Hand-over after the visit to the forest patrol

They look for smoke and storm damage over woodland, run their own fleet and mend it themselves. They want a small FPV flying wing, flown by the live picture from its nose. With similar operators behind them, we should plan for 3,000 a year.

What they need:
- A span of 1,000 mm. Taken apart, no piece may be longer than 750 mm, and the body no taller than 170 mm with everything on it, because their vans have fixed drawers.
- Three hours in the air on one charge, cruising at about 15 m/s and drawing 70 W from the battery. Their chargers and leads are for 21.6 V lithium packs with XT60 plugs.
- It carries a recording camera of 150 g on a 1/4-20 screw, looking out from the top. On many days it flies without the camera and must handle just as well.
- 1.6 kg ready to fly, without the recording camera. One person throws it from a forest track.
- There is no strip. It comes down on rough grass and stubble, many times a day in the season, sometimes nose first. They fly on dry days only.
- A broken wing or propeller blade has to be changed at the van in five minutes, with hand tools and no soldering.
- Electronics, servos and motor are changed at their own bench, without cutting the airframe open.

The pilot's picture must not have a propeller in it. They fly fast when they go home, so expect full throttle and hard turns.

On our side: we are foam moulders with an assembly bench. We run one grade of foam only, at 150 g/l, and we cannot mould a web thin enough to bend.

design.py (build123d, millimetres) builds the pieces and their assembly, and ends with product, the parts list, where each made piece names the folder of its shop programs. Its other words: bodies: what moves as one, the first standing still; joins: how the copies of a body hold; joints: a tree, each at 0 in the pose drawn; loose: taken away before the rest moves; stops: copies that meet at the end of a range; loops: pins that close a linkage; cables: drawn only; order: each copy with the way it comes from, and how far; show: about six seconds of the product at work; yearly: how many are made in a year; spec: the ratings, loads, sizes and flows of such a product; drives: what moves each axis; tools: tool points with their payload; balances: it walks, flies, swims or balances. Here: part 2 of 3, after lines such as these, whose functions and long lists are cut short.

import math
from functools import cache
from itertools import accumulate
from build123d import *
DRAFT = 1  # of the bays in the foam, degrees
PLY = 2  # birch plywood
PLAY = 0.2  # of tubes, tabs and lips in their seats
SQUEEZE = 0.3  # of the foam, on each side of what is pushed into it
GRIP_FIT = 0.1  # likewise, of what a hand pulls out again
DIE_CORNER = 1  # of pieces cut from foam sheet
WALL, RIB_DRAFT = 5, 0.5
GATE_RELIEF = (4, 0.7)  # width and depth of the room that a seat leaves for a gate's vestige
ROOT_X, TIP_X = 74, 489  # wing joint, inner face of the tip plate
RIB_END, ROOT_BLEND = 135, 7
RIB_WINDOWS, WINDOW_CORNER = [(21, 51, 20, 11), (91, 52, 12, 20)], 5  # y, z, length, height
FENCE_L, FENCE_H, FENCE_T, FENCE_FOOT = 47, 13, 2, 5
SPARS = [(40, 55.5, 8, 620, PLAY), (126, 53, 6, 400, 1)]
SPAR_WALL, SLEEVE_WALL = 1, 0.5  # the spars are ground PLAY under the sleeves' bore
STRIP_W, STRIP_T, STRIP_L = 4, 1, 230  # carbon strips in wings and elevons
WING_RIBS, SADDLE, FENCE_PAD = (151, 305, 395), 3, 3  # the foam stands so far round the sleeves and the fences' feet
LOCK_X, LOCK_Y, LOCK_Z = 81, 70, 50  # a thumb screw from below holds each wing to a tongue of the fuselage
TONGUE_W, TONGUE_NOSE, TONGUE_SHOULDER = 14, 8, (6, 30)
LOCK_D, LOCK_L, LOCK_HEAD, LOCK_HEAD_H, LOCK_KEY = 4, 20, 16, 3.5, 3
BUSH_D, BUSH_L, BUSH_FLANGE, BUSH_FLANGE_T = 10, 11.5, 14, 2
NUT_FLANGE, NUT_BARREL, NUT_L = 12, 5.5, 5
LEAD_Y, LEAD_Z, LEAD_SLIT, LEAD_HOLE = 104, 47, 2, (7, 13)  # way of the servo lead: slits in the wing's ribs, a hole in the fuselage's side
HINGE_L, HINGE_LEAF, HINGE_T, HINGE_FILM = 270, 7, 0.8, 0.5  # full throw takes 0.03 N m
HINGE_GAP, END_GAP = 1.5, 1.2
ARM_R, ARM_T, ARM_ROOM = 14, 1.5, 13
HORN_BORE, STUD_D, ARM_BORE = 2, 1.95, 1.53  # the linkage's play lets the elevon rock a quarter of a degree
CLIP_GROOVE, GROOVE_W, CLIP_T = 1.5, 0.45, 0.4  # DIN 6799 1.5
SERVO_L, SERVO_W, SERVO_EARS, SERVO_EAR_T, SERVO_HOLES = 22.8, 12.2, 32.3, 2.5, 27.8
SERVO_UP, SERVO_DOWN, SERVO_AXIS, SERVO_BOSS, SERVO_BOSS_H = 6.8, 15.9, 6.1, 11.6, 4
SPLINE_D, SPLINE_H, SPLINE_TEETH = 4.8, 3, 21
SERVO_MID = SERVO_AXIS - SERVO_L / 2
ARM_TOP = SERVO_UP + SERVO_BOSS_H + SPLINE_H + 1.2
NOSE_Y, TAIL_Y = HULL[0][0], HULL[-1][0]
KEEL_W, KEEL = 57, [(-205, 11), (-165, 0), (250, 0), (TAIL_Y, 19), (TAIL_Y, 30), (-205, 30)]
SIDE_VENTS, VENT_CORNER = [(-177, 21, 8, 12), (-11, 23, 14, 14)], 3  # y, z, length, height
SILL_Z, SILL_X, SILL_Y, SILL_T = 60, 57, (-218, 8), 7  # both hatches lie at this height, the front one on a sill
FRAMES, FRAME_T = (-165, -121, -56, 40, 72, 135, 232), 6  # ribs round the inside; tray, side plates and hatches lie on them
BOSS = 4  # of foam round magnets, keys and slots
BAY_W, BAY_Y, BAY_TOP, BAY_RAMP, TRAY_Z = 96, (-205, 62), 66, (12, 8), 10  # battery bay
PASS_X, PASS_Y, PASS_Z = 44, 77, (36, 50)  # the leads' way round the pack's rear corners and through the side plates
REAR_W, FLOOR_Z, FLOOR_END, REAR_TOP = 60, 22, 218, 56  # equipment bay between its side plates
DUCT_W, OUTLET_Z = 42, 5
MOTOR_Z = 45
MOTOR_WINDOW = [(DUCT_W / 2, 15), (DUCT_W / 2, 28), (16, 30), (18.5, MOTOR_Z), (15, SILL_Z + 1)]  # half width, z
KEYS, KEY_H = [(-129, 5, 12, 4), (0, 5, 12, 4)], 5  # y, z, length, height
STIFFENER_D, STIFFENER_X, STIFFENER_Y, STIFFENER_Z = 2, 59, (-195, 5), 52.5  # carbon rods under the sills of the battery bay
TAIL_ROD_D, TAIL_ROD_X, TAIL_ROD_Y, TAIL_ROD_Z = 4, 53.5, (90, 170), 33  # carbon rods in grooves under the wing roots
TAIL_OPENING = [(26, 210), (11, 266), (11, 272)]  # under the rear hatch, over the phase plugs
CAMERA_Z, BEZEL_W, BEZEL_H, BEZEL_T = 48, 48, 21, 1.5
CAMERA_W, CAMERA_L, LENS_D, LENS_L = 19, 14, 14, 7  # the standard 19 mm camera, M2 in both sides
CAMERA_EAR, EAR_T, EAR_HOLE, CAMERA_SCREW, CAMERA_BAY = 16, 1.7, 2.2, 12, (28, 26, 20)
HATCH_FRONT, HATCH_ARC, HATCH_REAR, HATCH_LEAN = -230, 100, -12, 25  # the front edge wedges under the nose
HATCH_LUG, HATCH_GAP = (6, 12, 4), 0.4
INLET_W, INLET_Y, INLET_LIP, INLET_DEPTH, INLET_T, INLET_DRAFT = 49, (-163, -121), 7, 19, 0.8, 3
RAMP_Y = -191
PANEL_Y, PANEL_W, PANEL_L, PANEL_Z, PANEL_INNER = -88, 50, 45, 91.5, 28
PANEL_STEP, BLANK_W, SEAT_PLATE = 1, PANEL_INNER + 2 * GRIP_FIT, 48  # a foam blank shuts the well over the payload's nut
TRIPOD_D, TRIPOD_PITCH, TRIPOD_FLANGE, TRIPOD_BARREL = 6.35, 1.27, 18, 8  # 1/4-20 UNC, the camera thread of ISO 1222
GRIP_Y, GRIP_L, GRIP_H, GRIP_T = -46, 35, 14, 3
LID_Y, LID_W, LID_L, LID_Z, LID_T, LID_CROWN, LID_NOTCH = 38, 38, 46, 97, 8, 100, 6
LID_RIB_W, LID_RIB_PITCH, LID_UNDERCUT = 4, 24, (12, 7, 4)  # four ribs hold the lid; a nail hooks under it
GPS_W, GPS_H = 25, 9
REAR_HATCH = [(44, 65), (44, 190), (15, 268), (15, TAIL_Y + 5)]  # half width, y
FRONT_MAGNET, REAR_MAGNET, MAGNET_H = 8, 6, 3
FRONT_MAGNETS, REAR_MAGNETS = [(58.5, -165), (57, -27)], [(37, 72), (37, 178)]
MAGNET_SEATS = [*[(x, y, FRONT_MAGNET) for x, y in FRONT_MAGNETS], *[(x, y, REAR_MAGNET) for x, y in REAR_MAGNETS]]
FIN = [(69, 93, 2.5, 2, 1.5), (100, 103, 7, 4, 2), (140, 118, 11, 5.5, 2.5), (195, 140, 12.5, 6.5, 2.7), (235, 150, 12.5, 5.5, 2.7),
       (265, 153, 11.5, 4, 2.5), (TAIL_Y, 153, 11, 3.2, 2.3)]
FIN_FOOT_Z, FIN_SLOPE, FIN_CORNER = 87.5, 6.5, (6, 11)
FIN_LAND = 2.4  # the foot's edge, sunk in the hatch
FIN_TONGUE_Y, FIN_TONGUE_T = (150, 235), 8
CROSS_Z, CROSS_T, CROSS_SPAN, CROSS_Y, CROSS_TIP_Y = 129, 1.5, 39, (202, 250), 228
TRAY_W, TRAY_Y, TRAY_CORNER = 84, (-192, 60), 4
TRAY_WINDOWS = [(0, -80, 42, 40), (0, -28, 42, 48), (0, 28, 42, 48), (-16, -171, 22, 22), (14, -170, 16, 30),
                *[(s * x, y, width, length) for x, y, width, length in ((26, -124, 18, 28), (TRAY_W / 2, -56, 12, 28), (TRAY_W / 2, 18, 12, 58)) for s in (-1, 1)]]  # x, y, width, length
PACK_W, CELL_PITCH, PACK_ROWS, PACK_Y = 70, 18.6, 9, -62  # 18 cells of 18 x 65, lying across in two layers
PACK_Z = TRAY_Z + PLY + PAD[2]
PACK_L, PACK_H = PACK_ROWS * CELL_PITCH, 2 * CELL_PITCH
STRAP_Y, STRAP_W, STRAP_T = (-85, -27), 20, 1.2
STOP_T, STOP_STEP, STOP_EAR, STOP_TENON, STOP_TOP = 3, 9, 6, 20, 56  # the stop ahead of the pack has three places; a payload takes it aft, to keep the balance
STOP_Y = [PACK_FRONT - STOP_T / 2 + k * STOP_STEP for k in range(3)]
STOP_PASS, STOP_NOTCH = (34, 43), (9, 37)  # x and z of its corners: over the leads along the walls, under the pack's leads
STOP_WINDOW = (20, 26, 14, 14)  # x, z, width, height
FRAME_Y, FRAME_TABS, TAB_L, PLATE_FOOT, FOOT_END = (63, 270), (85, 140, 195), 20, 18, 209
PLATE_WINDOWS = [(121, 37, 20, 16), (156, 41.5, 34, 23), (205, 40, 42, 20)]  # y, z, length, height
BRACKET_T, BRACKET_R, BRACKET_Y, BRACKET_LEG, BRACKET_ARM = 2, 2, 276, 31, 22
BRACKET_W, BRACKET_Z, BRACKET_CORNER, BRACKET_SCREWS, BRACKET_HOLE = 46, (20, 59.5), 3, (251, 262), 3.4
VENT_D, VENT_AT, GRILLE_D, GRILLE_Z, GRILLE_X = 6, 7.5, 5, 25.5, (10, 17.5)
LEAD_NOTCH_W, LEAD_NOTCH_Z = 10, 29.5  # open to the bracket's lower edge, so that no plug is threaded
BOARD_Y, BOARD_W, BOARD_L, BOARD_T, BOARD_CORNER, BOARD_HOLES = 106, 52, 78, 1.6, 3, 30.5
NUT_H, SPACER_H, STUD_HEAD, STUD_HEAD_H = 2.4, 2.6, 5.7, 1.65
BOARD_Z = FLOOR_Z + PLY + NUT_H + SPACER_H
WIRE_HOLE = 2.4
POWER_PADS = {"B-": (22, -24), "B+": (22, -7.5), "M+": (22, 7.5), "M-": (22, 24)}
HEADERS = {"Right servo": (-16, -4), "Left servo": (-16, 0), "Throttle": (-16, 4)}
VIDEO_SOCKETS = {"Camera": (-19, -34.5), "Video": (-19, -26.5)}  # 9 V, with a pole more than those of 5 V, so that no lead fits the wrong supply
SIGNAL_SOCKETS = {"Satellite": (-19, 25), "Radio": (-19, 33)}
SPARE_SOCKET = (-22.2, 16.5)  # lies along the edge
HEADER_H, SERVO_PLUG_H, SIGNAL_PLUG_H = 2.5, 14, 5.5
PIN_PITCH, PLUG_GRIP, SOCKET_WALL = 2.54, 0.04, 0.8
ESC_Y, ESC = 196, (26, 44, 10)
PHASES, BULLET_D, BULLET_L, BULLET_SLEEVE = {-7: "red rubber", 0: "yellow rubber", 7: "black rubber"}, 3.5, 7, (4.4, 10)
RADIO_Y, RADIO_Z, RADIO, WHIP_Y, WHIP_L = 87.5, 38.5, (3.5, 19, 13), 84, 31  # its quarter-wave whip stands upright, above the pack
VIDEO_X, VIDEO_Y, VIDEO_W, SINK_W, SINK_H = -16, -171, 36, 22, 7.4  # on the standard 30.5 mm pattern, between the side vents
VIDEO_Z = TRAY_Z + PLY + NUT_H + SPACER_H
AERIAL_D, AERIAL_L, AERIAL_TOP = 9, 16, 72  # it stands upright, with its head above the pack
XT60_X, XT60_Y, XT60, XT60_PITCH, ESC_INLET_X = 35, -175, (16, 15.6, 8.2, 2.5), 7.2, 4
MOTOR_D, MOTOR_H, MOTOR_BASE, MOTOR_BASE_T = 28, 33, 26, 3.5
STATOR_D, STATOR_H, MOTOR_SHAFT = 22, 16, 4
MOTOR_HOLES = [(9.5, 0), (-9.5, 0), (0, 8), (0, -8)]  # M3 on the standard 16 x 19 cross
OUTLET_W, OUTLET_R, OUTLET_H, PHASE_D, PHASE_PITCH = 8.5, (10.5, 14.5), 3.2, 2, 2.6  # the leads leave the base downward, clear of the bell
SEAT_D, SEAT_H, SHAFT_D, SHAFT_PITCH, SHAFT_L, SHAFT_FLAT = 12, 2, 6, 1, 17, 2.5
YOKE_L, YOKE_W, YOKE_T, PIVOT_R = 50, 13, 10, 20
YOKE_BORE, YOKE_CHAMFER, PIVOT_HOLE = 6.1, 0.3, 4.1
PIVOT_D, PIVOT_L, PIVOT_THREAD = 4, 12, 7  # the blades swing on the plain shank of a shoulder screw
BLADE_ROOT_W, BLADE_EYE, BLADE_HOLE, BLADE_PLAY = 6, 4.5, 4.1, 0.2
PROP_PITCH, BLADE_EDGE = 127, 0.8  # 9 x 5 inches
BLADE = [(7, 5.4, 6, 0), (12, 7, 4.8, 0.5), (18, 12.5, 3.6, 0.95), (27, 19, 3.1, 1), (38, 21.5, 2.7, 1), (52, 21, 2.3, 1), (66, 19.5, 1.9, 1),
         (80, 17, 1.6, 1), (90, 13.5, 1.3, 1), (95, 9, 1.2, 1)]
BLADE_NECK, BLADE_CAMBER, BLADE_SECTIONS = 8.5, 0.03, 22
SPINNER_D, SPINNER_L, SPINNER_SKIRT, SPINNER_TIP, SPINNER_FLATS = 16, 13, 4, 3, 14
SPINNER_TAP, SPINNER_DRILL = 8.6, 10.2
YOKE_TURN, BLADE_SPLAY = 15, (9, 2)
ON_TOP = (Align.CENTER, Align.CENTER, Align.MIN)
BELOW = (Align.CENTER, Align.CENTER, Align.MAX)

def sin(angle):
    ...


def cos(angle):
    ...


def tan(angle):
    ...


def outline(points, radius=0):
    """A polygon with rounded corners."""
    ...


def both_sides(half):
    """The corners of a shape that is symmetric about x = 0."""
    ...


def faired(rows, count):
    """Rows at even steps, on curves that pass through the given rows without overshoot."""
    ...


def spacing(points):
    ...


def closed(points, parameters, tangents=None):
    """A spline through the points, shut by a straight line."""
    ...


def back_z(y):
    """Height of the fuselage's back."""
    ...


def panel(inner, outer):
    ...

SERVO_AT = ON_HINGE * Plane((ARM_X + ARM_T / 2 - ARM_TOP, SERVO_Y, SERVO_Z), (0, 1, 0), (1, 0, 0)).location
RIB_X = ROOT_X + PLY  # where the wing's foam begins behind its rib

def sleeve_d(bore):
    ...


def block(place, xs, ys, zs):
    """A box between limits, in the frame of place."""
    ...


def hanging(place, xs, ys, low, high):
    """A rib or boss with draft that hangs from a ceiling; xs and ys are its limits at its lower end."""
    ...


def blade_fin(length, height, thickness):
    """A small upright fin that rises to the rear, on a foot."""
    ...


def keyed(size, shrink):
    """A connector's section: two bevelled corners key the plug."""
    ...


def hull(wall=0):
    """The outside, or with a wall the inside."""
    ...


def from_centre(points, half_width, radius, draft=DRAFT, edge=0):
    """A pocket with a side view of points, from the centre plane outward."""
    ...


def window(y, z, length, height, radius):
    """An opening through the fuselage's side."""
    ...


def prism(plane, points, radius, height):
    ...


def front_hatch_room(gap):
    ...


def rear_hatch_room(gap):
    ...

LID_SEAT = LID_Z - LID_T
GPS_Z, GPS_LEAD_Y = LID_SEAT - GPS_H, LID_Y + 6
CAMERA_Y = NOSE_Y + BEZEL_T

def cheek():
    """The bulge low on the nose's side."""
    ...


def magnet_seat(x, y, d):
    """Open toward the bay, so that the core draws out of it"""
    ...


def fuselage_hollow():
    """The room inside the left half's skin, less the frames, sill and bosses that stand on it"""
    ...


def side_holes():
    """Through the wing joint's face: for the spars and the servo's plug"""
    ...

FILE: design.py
def lid_seat():
    """With a scoop for the nail."""
    lid = LID_Y - LID_L / 2
    return [prism(Plane((0, LID_Y, LID_SEAT)), both_sides([(LID_W / 2 + PLAY, -PLAY - LID_L / 2), (LID_W / 2 + PLAY, LID_L / 2 + PLAY)]), 5, 20),
            from_centre([(lid + 1, LID_SEAT + 1), (lid + 1, LID_Z + 2), (lid - LID_NOTCH - 2, LID_Z + 2), (lid - 1, LID_SEAT + 1)], LID_NOTCH / 2, 0, draft=0)]


@cache
def fuselage_rooms():
    """The bays and seats of the left half: each is open toward the centre plane"""
    here, side, (_, length, height) = Pos(), REAR_W / 2 + PLY, CAMERA_BAY
    (front, rear), (run, rise), floor, (relief_w, relief) = BAY_Y, BAY_RAMP, TRAY_Z + 1, GATE_RELIEF
    camera_bay = [(height / 2, NOSE_Y - 5), (height / 2, CAMERA_Y + length)]
    return [
        front_hatch_room(0), rear_hatch_room(0), prism(Plane.XY.offset(REAR_TOP - 1), both_sides(TAIL_OPENING), 0, 6),
        # battery bay, with the seats of tray, straps, the transmitter's screws, the stop and the stiffener
        from_centre([(front, floor + rise), (front + run, floor), (rear, floor), (rear, BAY_TOP), (front, BAY_TOP + 4)], BAY_W / 2, 7, edge=5),
        block(here, (0, TRAY_W / 2 + 0.1), (TRAY_Y[0] - 0.1, TRAY_Y[1] + 0.1), (TRAY_Z, TRAY_Z + 8)),
        *[block(Pos(0, y, TRAY_Z), (0, PACK_W / 2 + 3), (-STRAP_W / 2 - 2, STRAP_W / 2 + 2), (-2 * STRAP_T, 1)) for y in STRAP_Y],
        *[block(Pos(0, VIDEO_Y + s * BOARD_HOLES / 2, TRAY_Z), (0, VIDEO_W / 2 - VIDEO_X + 1), (-STUD_HEAD / 2 - 1, STUD_HEAD / 2 + 1), (-STUD_HEAD_H - SQUEEZE, 1))
          for s in (-1, 1)],
        *[block(Pos(0, y), (0, BAY_W / 2 + STOP_EAR + PLAY), (GRIP_FIT - STOP_T / 2, STOP_T / 2 - GRIP_FIT), (STOP_PASS[1] - 1, SILL_Z + 1)) for y in STOP_Y],
        block(Pos(0, 0, STIFFENER_Z), (0, STIFFENER_X + STIFFENER_D / 2), STIFFENER_Y, (-STIFFENER_D / 2 - 0.05, STIFFENER_D / 2 + 0.05)),
        from_centre([(rear - 9, PASS_Z[0]), (PASS_Y, PASS_Z[0]), (PASS_Y, PASS_Z[1]), (rear - 9, PASS_Z[1])], PASS_X, 3),
        # equipment bay, cooling duct and motor
        from_centre([(rear - 9, PLATE_FOOT), (FOOT_END + 1, PLATE_FOOT), (FOOT_END + 1, FLOOR_Z), (FLOOR_END + 2, FLOOR_Z), (FLOOR_END + 30, 32), (BRACKET_Y, 32),
                     (BRACKET_Y, REAR_TOP + 0.5), (FLOOR_END - 3, REAR_TOP + 0.5), (FLOOR_END - 3, SILL_Z + 1), (rear - 9, SILL_Z + 1)], side, 0, draft=0),
        from_centre([(rear - 9, TRAY_Z + PLY), (150, TRAY_Z), (240, OUTLET_Z), (TAIL_Y + 9, OUTLET_Z), (TAIL_Y + 9, 26), (BRACKET_Y - 2, 26),
                     (BRACKET_Y - 2, 40), (rear - 9, 40)], DUCT_W / 2, 3),
        block(here, (0, BRACKET_W / 2 + 0.3), (BRACKET_Y - BRACKET_T - 4, BRACKET_Y), (BRACKET_Z[0] - 0.3, SILL_Z + 0.3)),
        prism(Plane.XZ.offset(1 - BRACKET_Y), both_sides(MOTOR_WINDOW), 1.5, -10),
        # through the side
        *side_holes(), *[window(*vent, VENT_CORNER) for vent in SIDE_VENTS],
        # camera
        block(here, (0, BEZEL_W / 2 + 0.1), (NOSE_Y - 5, CAMERA_Y), (CAMERA_Z - BEZEL_H / 2 - 0.1, CAMERA_Z + BEZEL_H / 2 + 0.1)),
        from_centre([(y, CAMERA_Z - h) for h, y in both_sides(camera_bay)], CAMERA_BAY[0] / 2, 2, draft=0),
        block(Pos(0, 0, CAMERA_Z - BEZEL_H / 2), (0, relief_w / 2), (NOSE_Y - 5, CAMERA_Y + PLAY), (-relief, 1)),
        # satellite receiver and its lid
        *lid_seat(),
        block(here, (0, GPS_W / 2 + 0.3), (LID_Y - GPS_W / 2 - 0.3, LID_Y + GPS_W / 2 + 0.3), (GPS_Z - 0.5, LID_SEAT + 1)),
        *[magnet_seat(*seat) for seat in MAGNET_SEATS]]


@cache
def fuselage_skin():
    """The left half before its bays: hull, keel, cheek and wing stub."""
    with BuildPart() as half:
        add(hull())
        add(panel(40, 110))
        fillet(half.edges(Select.NEW).sort_by(SortBy.LENGTH)[-1], ROOT_BLEND)
        add(block(Pos(), (ROOT_X, 120), (-12, TAIL_Y), (0, 100)), mode=Mode.SUBTRACT)  # face of the wing joint
        extrude(Plane.YZ * outline(KEEL), KEEL_W / 2, both=True)
        add(cheek())
        add(block(Pos(), (ROOT_X - PLY, ROOT_X + 1), (-5, RIB_END), (30, 100)), mode=Mode.SUBTRACT)  # seat of the root rib
        shoulder, width = TONGUE_SHOULDER  # seat of the lock's tongue
        add(block(Pos(ROOT_X - PLY, LOCK_Y, LOCK_Z), (-shoulder - 0.5, 1), (-width / 2 - 0.5, width / 2 + 0.5), (-PLAY / 2, PLY + PLAY / 2)), mode=Mode.SUBTRACT)
        with BuildSketch(Plane.XZ.offset(-TAIL_ROD_Y[0])):  # groove of the tail's stiffener, which runs out aft
            with Locations((TAIL_ROD_X + 10, TAIL_ROD_Z)):
                SlotCenterToCenter(20, TAIL_ROD_D + PLAY / 2)
        extrude(amount=TAIL_ROD_Y[0] - FLOOR_END, mode=Mode.SUBTRACT)
        split(bisect_by=Plane.YZ)
    return half.part


def keys(grow):
    """Tongues of the left half that enter the right one"""
    with BuildPart() as tongues:
        with BuildSketch(Plane.YZ):
            for y, z, length, height in KEYS:
                with Locations((y, z)):
                    SlotOverall(length + 2 * grow, height + 2 * grow)
        extrude(amount=-KEY_H - grow, taper=2)
    return tongues.part


@cache
def fuselage_shell():
    with BuildPart() as half:
        add(fuselage_skin())
        for room in (fuselage_hollow(), *fuselage_rooms()):
            add(room, mode=Mode.SUBTRACT)
    return half.part


@cache
def make_left_fuselage_half():
    with BuildPart() as half:
        add(fuselage_shell())
        add(keys(0))
    return half.part


@cache
def make_right_fuselage_half():
    with BuildPart() as half:
        mirror(fuselage_shell(), about=Plane.YZ)
        add(keys(PLAY / 2), mode=Mode.SUBTRACT)
    return half.part


INLET_SLOPE = math.degrees(math.atan2(back_z(INLET_Y[1]) - back_z(INLET_Y[0]), INLET_Y[1] - INLET_Y[0]))
INLET_AT = Pos(0, INLET_Y[0], back_z(INLET_Y[0]) - 3) * Rot(INLET_SLOPE, 0, 0)
INLET_L = INLET_Y[1] - INLET_Y[0]
RAMP_Z = back_z(RAMP_Y) - 2.5
RAMP = Plane((0, RAMP_Y, RAMP_Z), (1, 0, 0), (0, RAMP_Z - INLET_AT.position.Z, INLET_Y[0] - RAMP_Y))
SEAT_PLATE_TOP = PANEL_Z - PANEL_STEP - WALL
GRIP_AT = Plane((0, GRIP_Y, back_z(GRIP_Y) - 0.5), (0, 1, 0), (0, 0, 1)).location


def hatch_lugs(magnets, opening):
    """They hang into the opening beside the magnets, and keep the hatch from sliding sideways"""
    width, length, height = HATCH_LUG
    with BuildPart() as lugs:
        with BuildSketch(Plane.XY.offset(SILL_Z + 0.5)):
            with Locations(*[(s * ((opening - width) / 2 - HATCH_GAP), y) for _, y in magnets for s in (-1, 1)]):
                Rectangle(width, length)
        extrude(amount=-height - 0.5)
    return lugs.part


def magnet_bosses(magnets, d, opening):
    """Each carries a magnet and a lug"""
    half, inner = d / 2 + BOSS, opening / 2 - HATCH_GAP - HATCH_LUG[0] - 0.5
    return [hanging(Pos(0, y), sorted((s * inner, s * ROOT_X)), (-half, half), SILL_Z - 1, LID_Z) for _, y in magnets for s in (-1, 1)]


@cache
def front_hatch_hollow():
    """It runs out at both ends, and the inlet opens into it; the ceiling is thicker under ramp, payload seat and grip"""
    ramp, seat = INLET_W / 2 + WALL, PANEL_W / 2 + WALL
    with BuildPart() as hollow:
        add(hull(WALL))
        add(block(Pos(), (-ROOT_X, ROOT_X), (HATCH_FRONT - WALL, LID_Y), (SILL_Z - 0.5, LID_Z)), mode=Mode.INTERSECT)
        for boss in (*magnet_bosses(FRONT_MAGNETS, FRONT_MAGNET, BAY_W),
                     hanging(RAMP.location, (-ramp, ramp), (-WALL, INLET_Y[0] - RAMP_Y + 1), -WALL, WALL),
                     hanging(Pos(0, PANEL_Y), (-seat, seat), (-seat, seat), SEAT_PLATE_TOP, LID_Z),
                     hanging(GRIP_AT, (-FENCE_PAD, GRIP_L + FENCE_PAD), (-GRIP_T / 2 - FENCE_PAD, GRIP_T / 2 + FENCE_PAD), -FENCE_FOOT - BOSS, 0)):
            add(boss, mode=Mode.SUBTRACT)
    return hollow.part


@cache
def make_front_hatch():
    with BuildPart() as hatch:
        add(hull())
        add(front_hatch_room(HATCH_GAP), mode=Mode.INTERSECT)
        add(front_hatch_hollow(), mode=Mode.SUBTRACT)
        add(hatch_lugs(FRONT_MAGNETS, BAY_W))
        with BuildSketch(Plane.XY.offset(SILL_Z)):  # air inlet with a curved lip
            with BuildLine():
                half = INLET_W / 2 + 0.1
                lip = SagittaArc((half, INLET_Y[1]), (-half, INLET_Y[1]), INLET_LIP)
                Polyline(lip @ 1, (-half, INLET_Y[0]), (half, INLET_Y[0]), lip @ 0)
            make_face()
        extrude(amount=50, mode=Mode.SUBTRACT)
        with BuildSketch(RAMP):  # ramp to the inlet
            with Locations((0, 18)):
                RectangleRounded(INLET_W - 2, 36, 14)
        extrude(amount=12, mode=Mode.SUBTRACT)
        with BuildSketch(Plane.XY.offset(PANEL_Z)):  # seat for a second camera
            with Locations((0, PANEL_Y)):
                RectangleRounded(PANEL_W, PANEL_L, 5)
        extrude(amount=10, taper=-10, mode=Mode.SUBTRACT)
        with Locations((0, PANEL_Y, PANEL_Z)):
            Box(PANEL_INNER, PANEL_INNER, 3 * WALL, mode=Mode.SUBTRACT)  # its well
        add(block(GRIP_AT, (0, GRIP_L), (-GRIP_T / 2, GRIP_T / 2), (-FENCE_FOOT, 10)), mode=Mode.SUBTRACT)
        width, depth = GATE_RELIEF
        add(block(GRIP_AT * Pos(GRIP_L / 2, 0, -FENCE_FOOT), (-width / 2, width / 2), (-GRIP_T / 2, GRIP_T / 2), (-depth, 1)), mode=Mode.SUBTRACT)
        with Locations(*[(s * x, y, SILL_Z) for x, y in FRONT_MAGNETS for s in (-1, 1)]):
            Cylinder(FRONT_MAGNET / 2, 2 * MAGNET_H, mode=Mode.SUBTRACT)
    return hatch.part


def make_seat_plate():
    """Spreads the pull of the payload's nut over the hatch's ceiling"""
    with BuildPart() as plate:
        with BuildSketch():
            RectangleRounded(SEAT_PLATE, SEAT_PLATE, 5)
            Circle((TRIPOD_BARREL + PLAY / 2) / 2, mode=Mode.SUBTRACT)
        extrude(amount=PLY)
    return plate.part


def make_seat_blank():
    """Shuts the well; it is pushed out from below, through the nut."""
    with BuildPart() as blank:
        with BuildSketch():
            RectangleRounded(BLANK_W, BLANK_W, DIE_CORNER)
        extrude(amount=WALL)
    return blank.part


def make_hatch_grip():
    return blade_fin(GRIP_L, GRIP_H, GRIP_T)


def inlet_wedge(shrink, past):
    """The scoop's outside, or with shrink its inside: it hangs from z = 0 and deepens aft."""
    floor = Plane((0, 0, 0), (1, 0, 0), (0, INLET_DEPTH, INLET_L)).offset(shrink)
    with BuildPart() as wedge:
        with BuildSketch(Plane.XY.offset(past)):
            Rectangle(INLET_W - 2 * shrink + 2 * past * tan(INLET_DRAFT), 2 * (INLET_L + past))
        extrude(amount=-3 * INLET_DEPTH, taper=INLET_DRAFT)
        split(bisect_by=floor)
        fillet(wedge.faces().filter_by(floor).edges().sort_by(SortBy.LENGTH)[-2:], 2.5 - shrink)
    return wedge.part


def make_inlet_scoop():
    with BuildPart() as scoop:
        add(inlet_wedge(0, 4))
        add(inlet_wedge(INLET_T, 4), mode=Mode.SUBTRACT)
        add(block(Pos(), (-INLET_W, INLET_W), (0, INLET_L - 1), (-2 * INLET_DEPTH, 0)), mode=Mode.INTERSECT)
    return scoop.part


def fin_foot_z(y):
    return FIN_FOOT_Z - (y - FIN[0][0]) * tan(FIN_SLOPE)


def fin_points(y, top, foot, neck, tip):
    base, flare = fin_foot_z(y) + FIN_LAND, foot - neck
    side = [(foot - 0.15 * flare, 0), (neck + 0.5 * flare, 0.06), (neck + 0.18 * flare, 0.15), (neck, 0.28),
            ((neck + tip) / 2, 0.6), (tip + 0.08 * (neck - tip), 0.87), (0.8 * tip, 0.975)]
    half = [(foot, fin_foot_z(y)), *[(x, base + h * (top - base)) for x, h in side]]
    return [(x, y, z) for x, z in [*half, (0, top), *[(-x, z) for x, z in reversed(half)]]]


@cache
def fin_body():
    steps = spacing(fin_points(*FIN[3]))
    return Solid.make_loft([closed(fin_points(*row), steps) for row in faired(FIN, 18)])


@cache
def make_fin():
    top, (run, drop) = FIN[-1][1], FIN_CORNER
    with BuildPart() as fin:
        add(fin_body())
        extrude(Plane.YZ * outline([(TAIL_Y - 2 * run, top + drop), (TAIL_Y + run, top - 2 * drop), (TAIL_Y + run, top + drop)]), 10, both=True, mode=Mode.SUBTRACT)
        add(block(Pos(), (-FIN_TONGUE_T / 2, FIN_TONGUE_T / 2), FIN_TONGUE_Y, (SILL_Z + 0.5, fin_foot_z(FIN_TONGUE_Y[0]) + 1)))
        add(block(Pos(0, 0, CROSS_Z), (-20, 20), CROSS_Y, (-CROSS_T / 2, CROSS_T / 2)), mode=Mode.SUBTRACT)
    return fin.part


def make_crosspiece():
    with BuildPart() as cross:
        half = [(5, CROSS_Y[0]), (CROSS_SPAN / 2, CROSS_TIP_Y), (CROSS_SPAN / 2, CROSS_Y[1])]
        extrude(outline([(x, y - CROSS_Y[0]) for x, y in both_sides(half)], 1.5), CROSS_T / 2, both=True)
    return cross.part


FIN_SEAT = Plane((0, 0, fin_foot_z(0)), (1, 0, 0), (0, sin(FIN_SLOPE), cos(FIN_SLOPE)))


@cache
def rear_hatch_hollow():
    """It keeps a full wall under the fin's seat and round its tongue"""
    seat, tongue = max(row[2] for row in FIN) + 2, FIN_TONGUE_T / 2 + WALL
    with BuildPart() as hollow:
        with BuildSketch(Plane.XY.offset(SILL_Z - 0.5)):
            add(outline(both_sides([(x - HATCH_GAP - WALL, y + HATCH_GAP + WALL) for x, y in REAR_HATCH[:3]]), 3))
        extrude(amount=40, taper=DRAFT)
        add(hull(WALL), mode=Mode.INTERSECT)
        for boss in (*magnet_bosses(REAR_MAGNETS, REAR_MAGNET, REAR_W), hanging(FIN_SEAT.location, (-seat, seat), (0, TAIL_Y), -WALL, WALL),
                     hanging(Pos(), (-tongue, tongue), (FIN_TONGUE_Y[0] - WALL, TAIL_Y), SILL_Z - 1, LID_Z),
                     hanging(Pos(), (-ROOT_X, ROOT_X), (FRAMES[-1] - WALL, TAIL_Y), SILL_Z - 1, LID_Z)):
            add(boss, mode=Mode.SUBTRACT)
    return hollow.part


@cache
def make_rear_hatch():
    with BuildPart() as hatch:
        add(hull())
        add(rear_hatch_room(HATCH_GAP), mode=Mode.INTERSECT)
        add(rear_hatch_hollow(), mode=Mode.SUBTRACT)
        add(hatch_lugs(REAR_MAGNETS, REAR_W))
        rows = faired(FIN, 18)
        with BuildSketch(FIN_SEAT):
            with BuildLine():
                left = Spline([(r[2] + 0.2, r[0] / cos(FIN_SLOPE)) for r in rows])
                right = Spline([(-r[2] - 0.2, r[0] / cos(FIN_SLOPE)) for r in rows])
                Line(left @ 0, right @ 0)
                Polyline(left @ 1, left @ 1 + (0, 3), right @ 1 + (0, 3), right @ 1)
            make_face()
        extrude(amount=10, dir=(0, 0, 1), mode=Mode.SUBTRACT)
        add(block(Pos(), (-FIN_TONGUE_T / 2, FIN_TONGUE_T / 2), FIN_TONGUE_Y, (0, 100)), mode=Mode.SUBTRACT)
        with Locations(*[(s * x, y, SILL_Z) for x, y in REAR_MAGNETS for s in (-1, 1)]):
            Cylinder(REAR_MAGNET / 2, 2 * MAGNET_H, mode=Mode.SUBTRACT)
    return hatch.part


def lid_recess():
    """Under the lid's front edge, where a nail hooks in"""
    width, length, height = LID_UNDERCUT
    return block(Pos(0, -LID_L / 2), (-width / 2, width / 2), (-1, length), (-1, height))


def make_receiver_lid():
    with BuildPart() as lid:
        with BuildSketch():
            RectangleRounded(LID_W, LID_L, 5)
        extrude(amount=LID_T + 1, taper=DRAFT)
        with Locations((0, 0, LID_T - LID_CROWN)):  # crowned like the back
            Cylinder(LID_CROWN, 2 * LID_L, rotation=(90, 0, 90), mode=Mode.INTERSECT)
        fillet(lid.faces().sort_by(Axis.Z)[-1].edges(), 1.5)
        with BuildSketch(), GridLocations(0, LID_RIB_PITCH, 1, 2):  # ribs
            Rectangle(LID_W + 2 * (PLAY + SQUEEZE), LID_RIB_W)
        extrude(amount=LID_T / 2, taper=DRAFT)
        with Locations((0, -LID_L / 2)):
            Cylinder(LID_NOTCH / 2, 3 * LID_T, mode=Mode.SUBTRACT)  # nail notch
        add(lid_recess(), mode=Mode.SUBTRACT)
    return lid.part


def camera_mount_blank():
    """The dark plate in the nose, with two ears that hold the camera; z points aft."""
    with BuildPart() as mount:
        with BuildSketch():
            RectangleRounded(BEZEL_W, BEZEL_H, 5)
            Circle(LENS_D / 2 + 0.5, mode=Mode.SUBTRACT)
        extrude(amount=BEZEL_T)
        with BuildSketch(Plane.XY.offset(BEZEL_T)):  # ears
            with GridLocations(CAMERA_W + EAR_T - 0.2, 0, 2, 1):
                Rectangle(EAR_T, 10)
        extrude(amount=CAMERA_EAR - BEZEL_T, taper=0.6)
    return mount.part


def make_camera_mount():
    with BuildPart() as mount:
        add(camera_mount_blank())
        with Locations((0, 0, CAMERA_SCREW)):
            Cylinder(EAR_HOLE / 2, BEZEL_W, rotation=(0, 90, 0), mode=Mode.SUBTRACT)
    return mount.part


def make_lock_bush():
    """Stands between the thumb screw's head and the tongue; the wing's rib bears on its side and on its flange's flat"""
    bore, top, c = LOCK_D / 2 + PLAY, BUSH_D / 2 - BUSH_L * tan(0.6), 0.5
    profile = [(bore + (BUSH_L + BUSH_FLANGE_T) * tan(0.6), -BUSH_FLANGE_T), (BUSH_FLANGE / 2, -BUSH_FLANGE_T), (BUSH_FLANGE / 2, 0), (BUSH_D / 2, 0),
               (top, BUSH_L - c), (top - c, BUSH_L), (bore, BUSH_L)]
    with BuildPart() as bush:
        revolve(Plane.XZ * outline(profile), Axis.Z)
        add(block(Pos(), (-BUSH_FLANGE, RIB_X - LOCK_X), (-BUSH_FLANGE, BUSH_FLANGE), (-2 * BUSH_FLANGE_T, 0)), mode=Mode.SUBTRACT)
    return bush.part


# ---------------------------------------------------------------- plywood frame

def make_battery_tray():
    with BuildPart() as tray:
        with BuildSketch():
            with Locations((0, sum(TRAY_Y) / 2)):
                RectangleRounded(TRAY_W, TRAY_Y[1] - TRAY_Y[0], TRAY_CORNER)
            with Locations(*[(s * (PACK_W / 2 + 1), y) for y in STRAP_Y for s in (-1, 1)]):
                Rectangle(STRAP_T + 1.2, STRAP_W + 2, mode=Mode.SUBTRACT)
            with Locations(*[(0, y) for y in STOP_Y]):
                Rectangle(STOP_TENON + 2 * PLAY, STOP_T + PLAY, mode=Mode.SUBTRACT)
            with Locations((VIDEO_X, VIDEO_Y)), GridLocations(BOARD_HOLES, BOARD_HOLES, 2, 2):
                Circle(1.6, mode=Mode.SUBTRACT)
            for x, y, width, length in TRAY_WINDOWS:
                with Locations((x, y)):
                    RectangleRounded(width, length, WINDOW_CORNER, mode=Mode.SUBTRACT)
        extrude(amount=PLY)
    return tray.part


def make_battery_stop():
    """Takes the pack's weight in a nose landing: by its tenon in the tray, by its ears in the bay's walls. Lies flat: x across, y up."""
    foot, ear, (pass_x, pass_z), (notch_x, notch_z) = TRAY_Z + PLY, BAY_W / 2 + STOP_EAR, STOP_PASS, STOP_NOTCH
    half = [(STOP_TENON / 2 - 0.5, TRAY_Z + PLAY), (STOP_TENON / 2, TRAY_Z + PLY / 2), (STOP_TENON / 2, foot), (pass_x, foot), (pass_x, pass_z),
            (ear, pass_z), (ear, STOP_TOP), (notch_x, STOP_TOP), (notch_x, notch_z)]
    with BuildPart() as stop:
        with BuildSketch() as sketch:
            add(outline(both_sides(half)))
            fillet(sketch.vertices().filter_by_position(Axis.Y, notch_z, STOP_TOP), 3)
            x, z, width, height = STOP_WINDOW
            with Locations((x, z), (-x, z)):
                RectangleRounded(width, height, WINDOW_CORNER, mode=Mode.SUBTRACT)
        extrude(amount=STOP_T)
    return stop.part

def make_equipment_floor():
    with BuildPart() as floor:
        with BuildSketch():
            with Locations((0, (FRAME_Y[0] + FLOOR_END) / 2)):
                RectangleRounded(REAR_W, FLOOR_END - FRAME_Y[0], 2)
            with Locations(*[(0, y) for y in FRAME_TABS]):
                Rectangle(REAR_W + 2 * PLY, TAB_L)
            with Locations((0, BOARD_Y)):
                with GridLocations(BOARD_HOLES, BOARD_HOLES, 2, 2):
                    Circle(1.6, mode=Mode.SUBTRACT)
                SlotOverall(70, 22, rotation=90, mode=Mode.SUBTRACT)
            with Locations((0, ESC_Y - ESC[1] / 2 - 16)):  # cooling air comes up ahead of the speed controller
                RectangleRounded(DUCT_W - 4, 20, 5, mode=Mode.SUBTRACT)
            with Locations((0, ESC_Y)), GridLocations(DUCT_W - 1, 0, 2, 1):  # and on both sides of it
                SlotOverall(ESC[1] - 10, 10, rotation=90, mode=Mode.SUBTRACT)
        extrude(amount=PLY)
    return floor.part


def make_side_plate():
    """Lies flat: x aft, y up."""
    (front, rear), (low, high) = FRAME_Y, PASS_Z
    edge = [(front, PLATE_FOOT), (FOOT_END, PLATE_FOOT), (FOOT_END, FLOOR_Z + 0.5), (FLOOR_END, FLOOR_Z + 0.5), (FLOOR_END + 28, 33), (rear, 33), (rear, REAR_TOP),
            (FLOOR_END - 4, REAR_TOP), (FLOOR_END - 4, SILL_Z), (front, SILL_Z), (front, high), (PASS_Y, high), (PASS_Y, low), (front, low)]
    y, z, bore, _, play = SPARS[1]
    with BuildPart() as plate:
        with BuildSketch():
            add(outline(edge, 1.5))
            with Locations(*[(tab, FLOOR_Z + PLY / 2) for tab in FRAME_TABS]):
                Rectangle(TAB_L + PLAY, PLY + PLAY, mode=Mode.SUBTRACT)
            with Locations((y, z)):
                Circle((bore + play) / 2, mode=Mode.SUBTRACT)
            with Locations((LEAD_Y, LEAD_Z)):
                RectangleRounded(*LEAD_HOLE, 1, mode=Mode.SUBTRACT)
            with Locations(*[(screw, MOTOR_Z) for screw in BRACKET_SCREWS]):
                Circle(1.6, mode=Mode.SUBTRACT)
            for *centre, length, height in PLATE_WINDOWS:
                with Locations(tuple(centre)):
                    RectangleRounded(length, height, WINDOW_CORNER, mode=Mode.SUBTRACT)
        extrude(amount=PLY)
    return plate.part


def bracket_web():
    """The face that carries the motor, about the motor's axis."""
    with BuildSketch() as web:
        with Locations((0, sum(BRACKET_Z) / 2 - MOTOR_Z)):
            RectangleRounded(BRACKET_W, BRACKET_Z[1] - BRACKET_Z[0], BRACKET_CORNER)
        Rectangle(REAR_W - 2 * (BRACKET_T + BRACKET_R), BRACKET_ARM)
        Circle(4, mode=Mode.SUBTRACT)
        with Locations(*MOTOR_HOLES):
            Circle(BRACKET_HOLE / 2, mode=Mode.SUBTRACT)
        with GridLocations(2 * VENT_AT, 2 * VENT_AT, 2, 2):
            Circle(VENT_D / 2, mode=Mode.SUBTRACT)
        with Locations(*[(s * x, GRILLE_Z - MOTOR_Z) for x in GRILLE_X for s in (-1, 1)]):
            Circle(GRILLE_D / 2, mode=Mode.SUBTRACT)
        with Locations((0, BRACKET_Z[0] - MOTOR_Z)):
            RectangleRounded(LEAD_NOTCH_W, 2 * (LEAD_NOTCH_Z - BRACKET_Z[0]), 2, mode=Mode.SUBTRACT)
    return web.sketch


def make_motor_bracket():
    """The motor sits on z = 0; the legs point forward along z."""
    bend = BRACKET_T + BRACKET_R
    with BuildPart() as bracket:
        with BuildSketch(Plane.XZ):
            with Locations((0, BRACKET_LEG)):
                RectangleRounded(REAR_W, 2 * BRACKET_LEG, bend)
                RectangleRounded(REAR_W - 2 * BRACKET_T, 2 * (BRACKET_LEG - BRACKET_T), BRACKET_R, mode=Mode.SUBTRACT)
            split(bisect_by=Plane.XZ.offset(-BRACKET_LEG))
            Rectangle(REAR_W - 2 * bend, 3 * BRACKET_T, mode=Mode.SUBTRACT)
        extrude(amount=BRACKET_ARM / 2, both=True)
        extrude(bracket_web(), BRACKET_T)
        fillet(bracket.edges().filter_by(Axis.X).group_by(Axis.Z)[-1], BRACKET_CORNER)
        with Locations(*[(0, 0, BRACKET_Y - y) for y in BRACKET_SCREWS]):
            Cylinder(BRACKET_HOLE / 2, 2 * REAR_W, rotation=(0, 90, 0), mode=Mode.SUBTRACT)
    return bracket.part


def make_flight_board():
    with BuildPart() as board:
        with BuildSketch():
            RectangleRounded(BOARD_W, BOARD_L, BOARD_CORNER)
            with GridLocations(BOARD_HOLES, BOARD_HOLES, 2, 2):  # the standard 30.5 mm pattern, M3
                Circle(1.6, mode=Mode.SUBTRACT)
            with Locations(*POWER_PADS.values()):
                Circle(WIRE_HOLE / 2, mode=Mode.SUBTRACT)
            with Locations(*HEADERS.values()), GridLocations(PIN_PITCH, 0, 3, 1):
                Circle(0.5, mode=Mode.SUBTRACT)
        extrude(amount=BOARD_T)
    return board.part


# ---------------------------------------------------------------- propeller

SLOT_FLOOR, FORK_W = PIVOT_R - BLADE_EYE - BLADE_PLAY, BLADE_ROOT_W + BLADE_PLAY


def make_yoke():
    with BuildPart() as yoke:
        with BuildSketch(Plane.XZ):
            with Locations((0, YOKE_T / 2)):
                SlotOverall(YOKE_L, YOKE_T)
                with GridLocations(2 * PIVOT_R, 0, 2, 1):
                    Circle(PIVOT_HOLE / 2, mode=Mode.SUBTRACT)
        extrude(amount=YOKE_W / 2, both=True)
        with GridLocations(2 * SLOT_FLOOR + YOKE_L, 0, 2, 1):  # forks: their floors stop the blades both ways
            Box(YOKE_L, FORK_W, 3 * YOKE_T, mode=Mode.SUBTRACT)
        with Locations(Rot(180, 0, 0)):
            CounterSinkHole(YOKE_BORE / 2, YOKE_BORE / 2 + YOKE_CHAMFER, counter_sink_angle=90)
        with Locations(Location((0, YOKE_W / 2, YOKE_T / 2), (-90, 0, 0))):  # M3 set screw on the shaft's flat
            Hole(1.5, YOKE_W / 2)
    return yoke.part


def blade_slope(x, share):
    return share * PROP_PITCH / (2 * math.pi * (PIVOT_R + x))


def blade_section(x, width, thickness, share):
    """Leading edge at +y, the cambered side toward -z."""
    slope, sides = blade_slope(x, share), []
    for side in (-1, 1):
        points = []
        for k in range(7):
            u = (1 - cos(30 * k)) / 2
            swell = sin(180 * u ** 0.8) ** 0.7 if 0 < k < 6 else 0
            y = width * (0.5 - u)
            points.append((x, y, -y * slope - BLADE_CAMBER * share * width * 4 * u * (1 - u) + side * (BLADE_EDGE + (thickness - BLADE_EDGE) * swell) / 2))
        sides.append(points)
    face, back = sides
    return Wire([Edge.make_spline(face, parameters=list(range(7))), Edge.make_line(face[-1], back[-1]),
                 Edge.make_spline(back[::-1], parameters=list(range(7))), Edge.make_line(back[0], face[0])])


@cache
def blade_blank():
    """As moulded. It lies open along x; the pivot is y."""
    with BuildPart() as blade:
        with BuildSketch(Plane.XZ):
            Circle(BLADE_EYE)
            Polygon((0, BLADE_EYE), (0, 0), (-BLADE_EYE, 0), (-BLADE_EYE, -BLADE_EYE), (YOKE_T / 2 + 0.3, -BLADE_EYE), (BLADE_NECK, 1 - BLADE_EYE),
                    (BLADE_NECK, BLADE_EYE - 1), (YOKE_T / 2 + 0.3, BLADE_EYE), align=None)  # with the heel that stops it when open
        extrude(amount=BLADE_ROOT_W / 2, both=True)
        with BuildPart(mode=Mode.INTERSECT):
            with BuildSketch():
                Rectangle(4 * BLADE_NECK, BLADE_ROOT_W)
            extrude(amount=2 * BLADE_EYE, both=True, taper=DRAFT)
        loft([Face(blade_section(*row)) for row in faired(BLADE, BLADE_SECTIONS)])
    return blade.part


def make_blade():
    with BuildPart() as blade:
        add(blade_blank())
        Cylinder(BLADE_HOLE / 2, 2 * BLADE_ROOT_W, rotation=(90, 0, 0), mode=Mode.SUBTRACT)
    return blade.part


def spinner_profile():
    """Skirt, ogive and round tip, in radius and height."""
    r, rise = SPINNER_D / 2, SPINNER_L - SPINNER_TIP - SPINNER_SKIRT
    ogive = (rise ** 2 + r ** 2 - SPINNER_TIP ** 2) / (2 * (r - SPINNER_TIP))
    centre, tip = Vector(r - ogive, SPINNER_SKIRT), Vector(0, SPINNER_L - SPINNER_TIP)
    return ogive, centre + (tip - centre).normalized() * ogive


def make_spinner():
    """The nut that clamps the yoke; the propeller's drag tightens it."""
    r, (ogive, blend) = SPINNER_D / 2, spinner_profile()
    core = (SHAFT_D - SHAFT_PITCH) / 2
    bore = [(0, 0), (SHAFT_D / 2, 0), (SHAFT_D / 2, SPINNER_TAP), (core, SPINNER_TAP), (core, SPINNER_DRILL), (0, SPINNER_DRILL + core / tan(70))]
    with BuildPart() as spinner:
        with BuildSketch(Plane.XZ):
            with BuildLine():
                Polyline((0, SPINNER_L), (0, 0), (r, 0), (r, SPINNER_SKIRT))
                RadiusArc((r, SPINNER_SKIRT), blend, -ogive)
                RadiusArc(blend, (0, SPINNER_L), -SPINNER_TIP)
            make_face()
        revolve(axis=Axis.Z)
        revolve(Plane.XZ * outline(bore), Axis.Z, mode=Mode.SUBTRACT)
        with GridLocations(0, SPINNER_FLATS + 4, 1, 2):  # spanner flats
            Box(SPINNER_D, 4, 2 * SPINNER_L, mode=Mode.SUBTRACT)
    return spinner.part


# ---------------------------------------------------------------- bought parts

def make_tube(outer, inner, length):
    with BuildPart() as tube:
        Cylinder(outer / 2, length, align=ON_TOP)
        if inner:
            Hole(inner / 2)
        chamfer(tube.edges().filter_by(GeomType.CIRCLE), min(0.3, length / 10, (outer - inner) / 6))
    return tube.part


def make_block(length, width, height, radius=1):
    with BuildPart() as box:
        Box(length, width, height, align=ON_TOP)
        fillet(box.edges(), radius)
    return box.part


def make_carbon_strip():
    with BuildPart() as strip:
        Box(STRIP_L, STRIP_W, STRIP_T, align=(Align.MIN, Align.CENTER, Align.CENTER))
    return strip.part


def make_screw(d, length, head_d, head_h, domed=False):
    with BuildPart() as screw:
        Cylinder(head_d / 2, head_h, align=ON_TOP)
        fillet(screw.edges().group_by(Axis.Z)[-1], head_h * (0.8 if domed else 0.1))
        Cylinder(d / 2, length, align=BELOW)
        chamfer(screw.edges().group_by(Axis.Z)[0], 0.12 * d)
        with BuildSketch(Plane.XY.offset(head_h)):
            RegularPolygon(d * (0.33 if domed else 0.42), 6, major_radius=False)
        extrude(amount=-0.55 * head_h, mode=Mode.SUBTRACT)
    return screw.part


def make_nut(d, flats, height, collar=0):
    with BuildPart() as nut:
        with BuildSketch():
            RegularPolygon(flats / 2, 6, major_radius=False)
        extrude(amount=height)
        if collar:
            Cylinder(flats / 2 - 0.2, height + collar, align=ON_TOP)
        Hole(d / 2)
    return nut.part


def make_set_screw(length):
    with BuildPart() as screw:
        Cylinder(1.5, length, align=BELOW)
        chamfer(screw.edges().group_by(Axis.Z)[0], 0.35)
        with BuildSketch():
            RegularPolygon(0.75, 6, major_radius=False)
        extrude(amount=-0.4 * length, mode=Mode.SUBTRACT)
    return screw.part


def make_e_clip():
    with BuildPart() as clip:
        with BuildSketch():
            Circle(2)
            Circle(CLIP_GROOVE / 2, mode=Mode.SUBTRACT)
            with Locations((2, 0)):
                Rectangle(4, 0.85 * CLIP_GROOVE, mode=Mode.SUBTRACT)
        extrude(amount=CLIP_T)
    return clip.part


def make_thumb_screw():
    with BuildPart() as screw:
        Cylinder(LOCK_HEAD / 2, LOCK_HEAD_H, align=ON_TOP)
        with PolarLocations(LOCK_HEAD / 2, 24):
            Box(0.8, 0.8, 3 * LOCK_HEAD_H, rotation=(0, 0, 45), mode=Mode.SUBTRACT)
        Cylinder(LOCK_D / 2, LOCK_L, align=BELOW)
        chamfer(screw.edges().group_by(Axis.Z)[0], 0.4)
        with BuildSketch(Plane.XY.offset(LOCK_HEAD_H)):
            RegularPolygon(LOCK_KEY / 2, 6, major_radius=False)
        extrude(amount=-0.65 * LOCK_HEAD_H, mode=Mode.SUBTRACT)
    return screw.part


def make_shoulder_screw():
    with BuildPart() as screw:
        add(make_screw(3, PIVOT_L + PIVOT_THREAD, 7, 3))
        Cylinder(PIVOT_D / 2, PIVOT_L, align=BELOW)
        chamfer(screw.edges().filter_by_position(Axis.Z, -PIVOT_L - 0.1, 0.1 - PIVOT_L).sort_by(SortBy.RADIUS)[-1], 0.2)
    return screw.part


def make_blind_nut(d, flange, barrel):
    with BuildPart() as nut:
        Cylinder(flange / 2, 1, align=ON_TOP)
        with Locations((0, 0, PLAY - PLY)):
            Cylinder(barrel / 2, NUT_L + PLY - PLAY, align=ON_TOP)
        Hole(d / 2)
    return nut.part


def make_film_hinge():
    """Two leaves with bevelled edges, and the film between them."""
    film, leaf, edge = HINGE_FILM / 2, HINGE_T / 2, HINGE_GAP / 2 + HINGE_LEAF
    upper = [(HINGE_GAP / 2 - 0.1, film), (HINGE_GAP / 2 + 0.1, leaf), (edge - 1, leaf), (edge, leaf / 3)]
    with BuildPart() as hinge:
        with BuildSketch(Plane.YZ):
            Polygon(*both_sides([*[(y, -z) for y, z in upper], *reversed(upper)]), align=None)
        extrude(amount=HINGE_L / 2, both=True)
    return hinge.part


def make_servo_case():
    top = SERVO_UP + SERVO_BOSS_H
    with BuildPart() as case:
        with Locations((SERVO_MID, 0, -SERVO_DOWN)):
            Box(SERVO_L, SERVO_W, SERVO_UP + SERVO_DOWN, align=ON_TOP)
        fillet(case.edges().filter_by(Axis.Z), 0.6)
        with BuildSketch():
            with Locations((SERVO_MID, 0)):
                RectangleRounded(SERVO_EARS, SERVO_W, 1)
                with GridLocations(SERVO_HOLES, 0, 2, 1):
                    Circle(1.1, mode=Mode.SUBTRACT)
        extrude(amount=SERVO_EAR_T)
        Cylinder(SERVO_BOSS / 2, top, align=ON_TOP)
        with Locations((-SERVO_BOSS / 2 - 0.8, 0)):
            Cylinder(2.8, top, align=ON_TOP)
        with Locations((0, 0, top)):
            Hole(SPLINE_D / 2 + 0.04, SERVO_BOSS_H)
    return case.part


def make_servo_output():
    with BuildPart() as output:
        with Locations((0, 0, SERVO_UP)):
            Cylinder(SPLINE_D / 2, SERVO_BOSS_H + SPLINE_H, align=ON_TOP)
        with Locations((0, 0, SERVO_UP + SERVO_BOSS_H + 0.4)), PolarLocations(SPLINE_D / 2, SPLINE_TEETH):
            Box(0.5, 0.3, SPLINE_H, align=ON_TOP, mode=Mode.SUBTRACT)
    return output.part


def make_servo_arm():
    low = SERVO_UP + SERVO_BOSS_H + 0.5
    with BuildPart() as arm:
        with Locations((0, 0, low)):
            Cylinder(SPLINE_D / 2 + 1.2, ARM_TOP - low, align=ON_TOP)
        with BuildSketch(Plane.XY.offset(ARM_TOP - ARM_T)):
            Polygon((0, -2.8), (ARM_R, -1.9), (ARM_R, 1.9), (0, 2.8), align=None)
            with Locations((ARM_R, 0)):
                Circle(1.9)
            with Locations((ARM_R, 0), (ARM_R - 3, 0), (ARM_R - 6, 0)):
                Circle(ARM_BORE / 2, mode=Mode.SUBTRACT)
        extrude(amount=ARM_T)
        with Locations((0, 0, low)):
            Cylinder(SPLINE_D / 2, SPLINE_H - 0.5, align=ON_TOP, mode=Mode.SUBTRACT)
        with Locations((0, 0, ARM_TOP)):
            Cylinder(1.8, 1, align=ON_TOP)  # its screw
    return arm.part


BELL_TOP = MOTOR_H - SEAT_H
MOTOR_BEARING, MOTOR_BEARING_H, TUBE_D, TUBE_H = 8, 3, 10, BELL_TOP - 3  # two shielded bearings 4 x 8 x 3


def make_motor_base():
    with BuildPart() as base:
        with BuildSketch():
            Circle(MOTOR_BASE / 2)
            with PolarLocations(MOTOR_BASE / 2, 4, 45):
                Circle(5, mode=Mode.SUBTRACT)
            with Locations(*MOTOR_HOLES):
                Circle(1.5, mode=Mode.SUBTRACT)
        extrude(amount=MOTOR_BASE_T)
        add(block(Pos(), (-OUTLET_W / 2, OUTLET_W / 2), OUTLET_R, (0, OUTLET_H)))  # grips the leads
        Cylinder(TUBE_D / 2, TUBE_H, align=ON_TOP)
        Hole(MOTOR_SHAFT / 2 + 1)
        with Locations((0, 0, 0), (0, 0, TUBE_H - MOTOR_BEARING_H)):
            Cylinder(MOTOR_BEARING / 2, MOTOR_BEARING_H, align=ON_TOP, mode=Mode.SUBTRACT)
    return base.part


def make_motor_stator():
    middle = (MOTOR_BASE_T + TUBE_H) / 2 + 0.5
    with BuildPart() as stator:
        with Locations((0, 0, middle)):
            Cylinder(STATOR_D / 2, STATOR_H)
            Cylinder(STATOR_D / 2 - 1, STATOR_H + 7)  # the coils stand out at both ends
            with PolarLocations(STATOR_D * 0.42, 12, 15):
                Box(STATOR_D * 0.3, 0.9, MOTOR_H, mode=Mode.SUBTRACT)
        Hole(TUBE_D / 2)
    return stator.part


def make_motor_bell():
    with BuildPart() as bell:
        with BuildSketch(Plane.XY.offset(MOTOR_BASE_T + 0.5)):
            Circle(MOTOR_D / 2)
            Circle(MOTOR_D / 2 - 1, mode=Mode.SUBTRACT)
        extrude(amount=BELL_TOP - MOTOR_BASE_T - 0.5)
        with Locations((0, 0, (MOTOR_BASE_T + TUBE_H) / 2 + 0.5)), PolarLocations(STATOR_D / 2 + 1.25, 14):
            Box(2, 4, STATOR_H)  # magnets
        with BuildSketch(Plane.XY.offset(BELL_TOP - 2)):
            Circle(MOTOR_D / 2)
            with PolarLocations(9.5, 6, 30):
                RectangleRounded(5, 6, 1.5, mode=Mode.SUBTRACT)
        extrude(amount=2)
        chamfer(bell.edges().group_by(Axis.Z)[-1].sort_by(SortBy.LENGTH)[-1], 0.6)
        with Locations((0, 0, BELL_TOP)):
            Cylinder(SEAT_D / 2, SEAT_H, align=ON_TOP)
            Cylinder(SHAFT_D / 2, SEAT_H + SHAFT_L, align=ON_TOP)
            Cylinder(MOTOR_SHAFT / 2, BELL_TOP, align=BELOW)
            Cylinder(MOTOR_SHAFT / 2 + 0.8, BELL_TOP - TUBE_H, align=BELOW)
        chamfer(bell.edges().group_by(Axis.Z)[-1], 0.6)
        with Locations((0, SHAFT_FLAT + 1, MOTOR_H + YOKE_T / 2)):
            Box(SHAFT_D, 2, 4, mode=Mode.SUBTRACT)
    return bell.part


def make_camera():
    front = CAMERA_SCREW - CAMERA_L / 2
    with BuildPart() as camera:
        with Locations((0, 0, front)):
            Box(CAMERA_W, CAMERA_W, CAMERA_L, align=ON_TOP)
            fillet(camera.edges().filter_by(Axis.Z), 2)
            Cylinder(LENS_D / 2, LENS_L, align=BELOW)
        with Locations((0, 0, front - LENS_L)):
            Cylinder(LENS_D / 2 - 2, 1, mode=Mode.SUBTRACT)
        with Locations(*[Location((s * CAMERA_W / 2, 0, CAMERA_SCREW), (0, 90 * s, 0)) for s in (-1, 1)]):
            Hole(1, 4)
    return camera.part


def make_battery():
    with BuildPart() as pack:
        with BuildSketch(Plane.YZ):
            with Locations((0, PACK_H / 2)):
                with GridLocations(CELL_PITCH, CELL_PITCH, PACK_ROWS, 2):
                    Circle(CELL_PITCH / 2 - 0.01)
                RectangleRounded(PACK_L - 4, PACK_H - 4, CELL_PITCH / 2)  # the sleeve draws in between the cells
        extrude(amount=PACK_W / 2, both=True)
    return pack.part


def make_strap():
    height = PACK_Z + PACK_H - TRAY_Z
    with BuildPart() as strap:
        with BuildSketch(Plane.XZ):
            with Locations((0, height / 2)):
                RectangleRounded(PACK_W + 2 * STRAP_T, height + 2 * STRAP_T, STRAP_T + 0.5)
                Rectangle(PACK_W, height, mode=Mode.SUBTRACT)
        extrude(amount=STRAP_W / 2, both=True)
    return strap.part


def make_socket(size):
    """Its mouth lies at x = 0."""
    with BuildPart() as socket:
        extrude(Plane.YZ * keyed(size, 0), size[0])
        extrude(Plane.YZ * keyed(size, SOCKET_WALL), size[0] / 2, mode=Mode.SUBTRACT)
    return socket.part


def make_plug(size):
    with BuildPart() as plug:
        extrude(Plane.YZ * keyed(size, 0), -size[0] / 2)
        extrude(Plane.YZ * keyed(size, SOCKET_WALL - PLUG_GRIP / 2), size[0] / 2 - 0.5)
        chamfer(plug.edges().group_by(Axis.X)[-1], 0.3)
    return plug.part


def make_header():
    with BuildPart() as header:
        Box(3 * PIN_PITCH, PIN_PITCH, HEADER_H, align=ON_TOP)
        with Locations((0, 0, -3)), GridLocations(PIN_PITCH, 0, 3, 1):
            Box(0.64, 0.64, 11.5, align=ON_TOP)
    return header.part


def make_servo_plug():
    with BuildPart() as plug:
        Box(3 * PIN_PITCH, PIN_PITCH, SERVO_PLUG_H, align=ON_TOP)
        chamfer(plug.edges().filter_by(Axis.Z).group_by(Axis.Y)[0], 0.6)
        with GridLocations(PIN_PITCH, 0, 3, 1):
            Box(0.6, 0.6, 7, align=ON_TOP, mode=Mode.SUBTRACT)  # contacts that grip the pins
    return plug.part


def make_signal_socket(size):
    with BuildPart() as socket:
        Box(*size, align=ON_TOP)
        with Locations((0, 0, 1)):
            Box(size[0] - 2, size[1] - 1.5, size[2], align=ON_TOP, mode=Mode.SUBTRACT)
            Box(2, size[1], size[2], align=(Align.CENTER, Align.MIN, Align.MIN), mode=Mode.SUBTRACT)
    return socket.part


def make_signal_plug(size):
    with BuildPart() as plug:
        Box(size[0] - 2 + PLUG_GRIP, size[1] - 1.5 + PLUG_GRIP, SIGNAL_PLUG_H, align=ON_TOP)
        Box(1.8, size[1] / 2, SIGNAL_PLUG_H, align=(Align.CENTER, Align.MIN, Align.MIN))  # latch and key
    return plug.part


def make_speed_controller():
    with BuildPart() as esc:
        add(make_block(*ESC, 2))
        with Locations((0, 4, ESC[2])), GridLocations(3.5, 0, 6, 1):
            Box(1.2, ESC[1] - 16, 2, align=ON_TOP)  # heat sink
        with Locations(*[Location((x, ESC[1] / 2, ESC[2] / 2), (-90, 0, 0)) for x in PHASES]):
            Hole((BULLET_D - PLUG_GRIP) / 2, BULLET_L + 1)  # phase sockets
        inlet = Plane((ESC_INLET_X, -ESC[1] / 2, ESC[2] / 2), (-1, 0, 0), (0, 1, 0))
        extrude(inlet * keyed(XT60, SOCKET_WALL), XT60[0] / 2, mode=Mode.SUBTRACT)
    return esc.part


def make_phase_plug():
    with BuildPart() as plug:
        Cylinder(BULLET_D / 2, BULLET_L, align=BELOW)
        chamfer(plug.edges().group_by(Axis.Z)[0], 0.5)
        Cylinder(BULLET_SLEEVE[0] / 2, BULLET_SLEEVE[1], align=ON_TOP)
    return plug.part


def make_satellite_receiver():
    with BuildPart() as receiver:
        add(make_block(GPS_W, GPS_W, GPS_H - 4, 0.5))
        Box(GPS_W - 4, GPS_W - 4, GPS_H, align=ON_TOP)  # ceramic patch aerial
    return receiver.part


def make_radio_receiver():
    with BuildPart() as radio:
        Box(*RADIO)
        fillet(radio.edges(), 0.6)
        with Locations((0, WHIP_Y - RADIO_Y)):
            Cylinder(0.75, RADIO[2] / 2 + WHIP_L, align=ON_TOP)
    return radio.part


def make_video_transmitter():
    with BuildPart() as video:
        with BuildSketch():
            RectangleRounded(VIDEO_W, VIDEO_W, 2.5)
            with GridLocations(BOARD_HOLES, BOARD_HOLES, 2, 2):
                Circle(1.6, mode=Mode.SUBTRACT)
        extrude(amount=BOARD_T)
        with Locations((0, 0, BOARD_T)):  # heat sink
            Box(VIDEO_W, SINK_W, 2, align=ON_TOP)
            with GridLocations(0, 3, 1, 8):
                Box(VIDEO_W, 1, SINK_H, align=ON_TOP)
        with Locations((0, -BOARD_HOLES / 2)):
            Cylinder(1.8, AERIAL_TOP - VIDEO_Z, align=ON_TOP)
        with Locations((0, -BOARD_HOLES / 2, AERIAL_TOP - VIDEO_Z)):
            Cylinder(AERIAL_D / 2, AERIAL_L, align=BELOW)
        fillet(video.edges().group_by(Axis.Z)[-1], 2)
    return video.part


# ---------------------------------------------------------------- places

OUTWARD = Rot(0, 90, 0)  # z along +x
MOTOR_AT = Plane((0, BRACKET_Y, MOTOR_Z), (1, 0, 0), (0, 1, 0)).location
ROTOR_AT = MOTOR_AT * Rot(0, 0, YOKE_TURN)
YOKE_AT = ROTOR_AT * Pos(0, 0, MOTOR_H)
PIVOTS_AT = [YOKE_AT * Rot(0, 0, turn) * Pos(PIVOT_R, 0, YOKE_T / 2) for turn in (0, 180)]
CAMERA_AT = Plane((0, NOSE_Y, CAMERA_Z), (1, 0, 0), (0, 1, 0)).location
BOARD_AT = Pos(0, BOARD_Y, BOARD_Z)
STUDS = [(x + s * BOARD_HOLES / 2, y + t * BOARD_HOLES / 2, z) for x, y, z in ((0, BOARD_Y, FLOOR_Z), (VIDEO_X, VIDEO_Y, TRAY_Z)) for s in (-1, 1) for t in (-1, 1)]
VIDEO_SOCKETS_AT = [BOARD_AT * Pos(x, y, BOARD_T) for x, y in VIDEO_SOCKETS.values()]
SOCKETS_AT = [*[BOARD_AT * Pos(x, y, BOARD_T) for x, y in SIGNAL_SOCKETS.values()], BOARD_AT * Pos(*SPARE_SOCKET, BOARD_T) * Rot(0, 0, 90)]
SERVO_SCREWS_AT = [SERVO_AT * Pos(SERVO_MID + s * SERVO_HOLES / 2, 0, 0) for s in (-1, 1)]
ESC_FRONT, ESC_REAR, ESC_Z = ESC_Y - ESC[1] / 2, ESC_Y + ESC[1] / 2, FLOOR_Z + PLY + ESC[2] / 2
XT60_Z, RADIO_X = TRAY_Z + PLY + XT60[2] / 2, (RADIO[0] - REAR_W) / 2
XT60_AT, ESC_INLET_AT = Pos(XT60_X, XT60_Y, XT60_Z) * Rot(0, 0, 90), Pos(ESC_INLET_X, ESC_FRONT, ESC_Z) * Rot(0, 0, 90)
MR30_AT = Plane((ROOT_X, LEAD_Y, LEAD_Z), (-1, 0, 0), (0, 1, 0)).location
BUSH_AT = Pos(LOCK_X, LOCK_Y, LOCK_Z - BUSH_L)
SPAR_TUBES = [(bore - PLAY, bore - 2 * SPAR_WALL, length) for _, _, bore, length, _ in SPARS]
SLEEVE_TUBES = [(sleeve_d(bore), bore, length // 2 - ROOT_X) for _, _, bore, length, _ in SPARS]
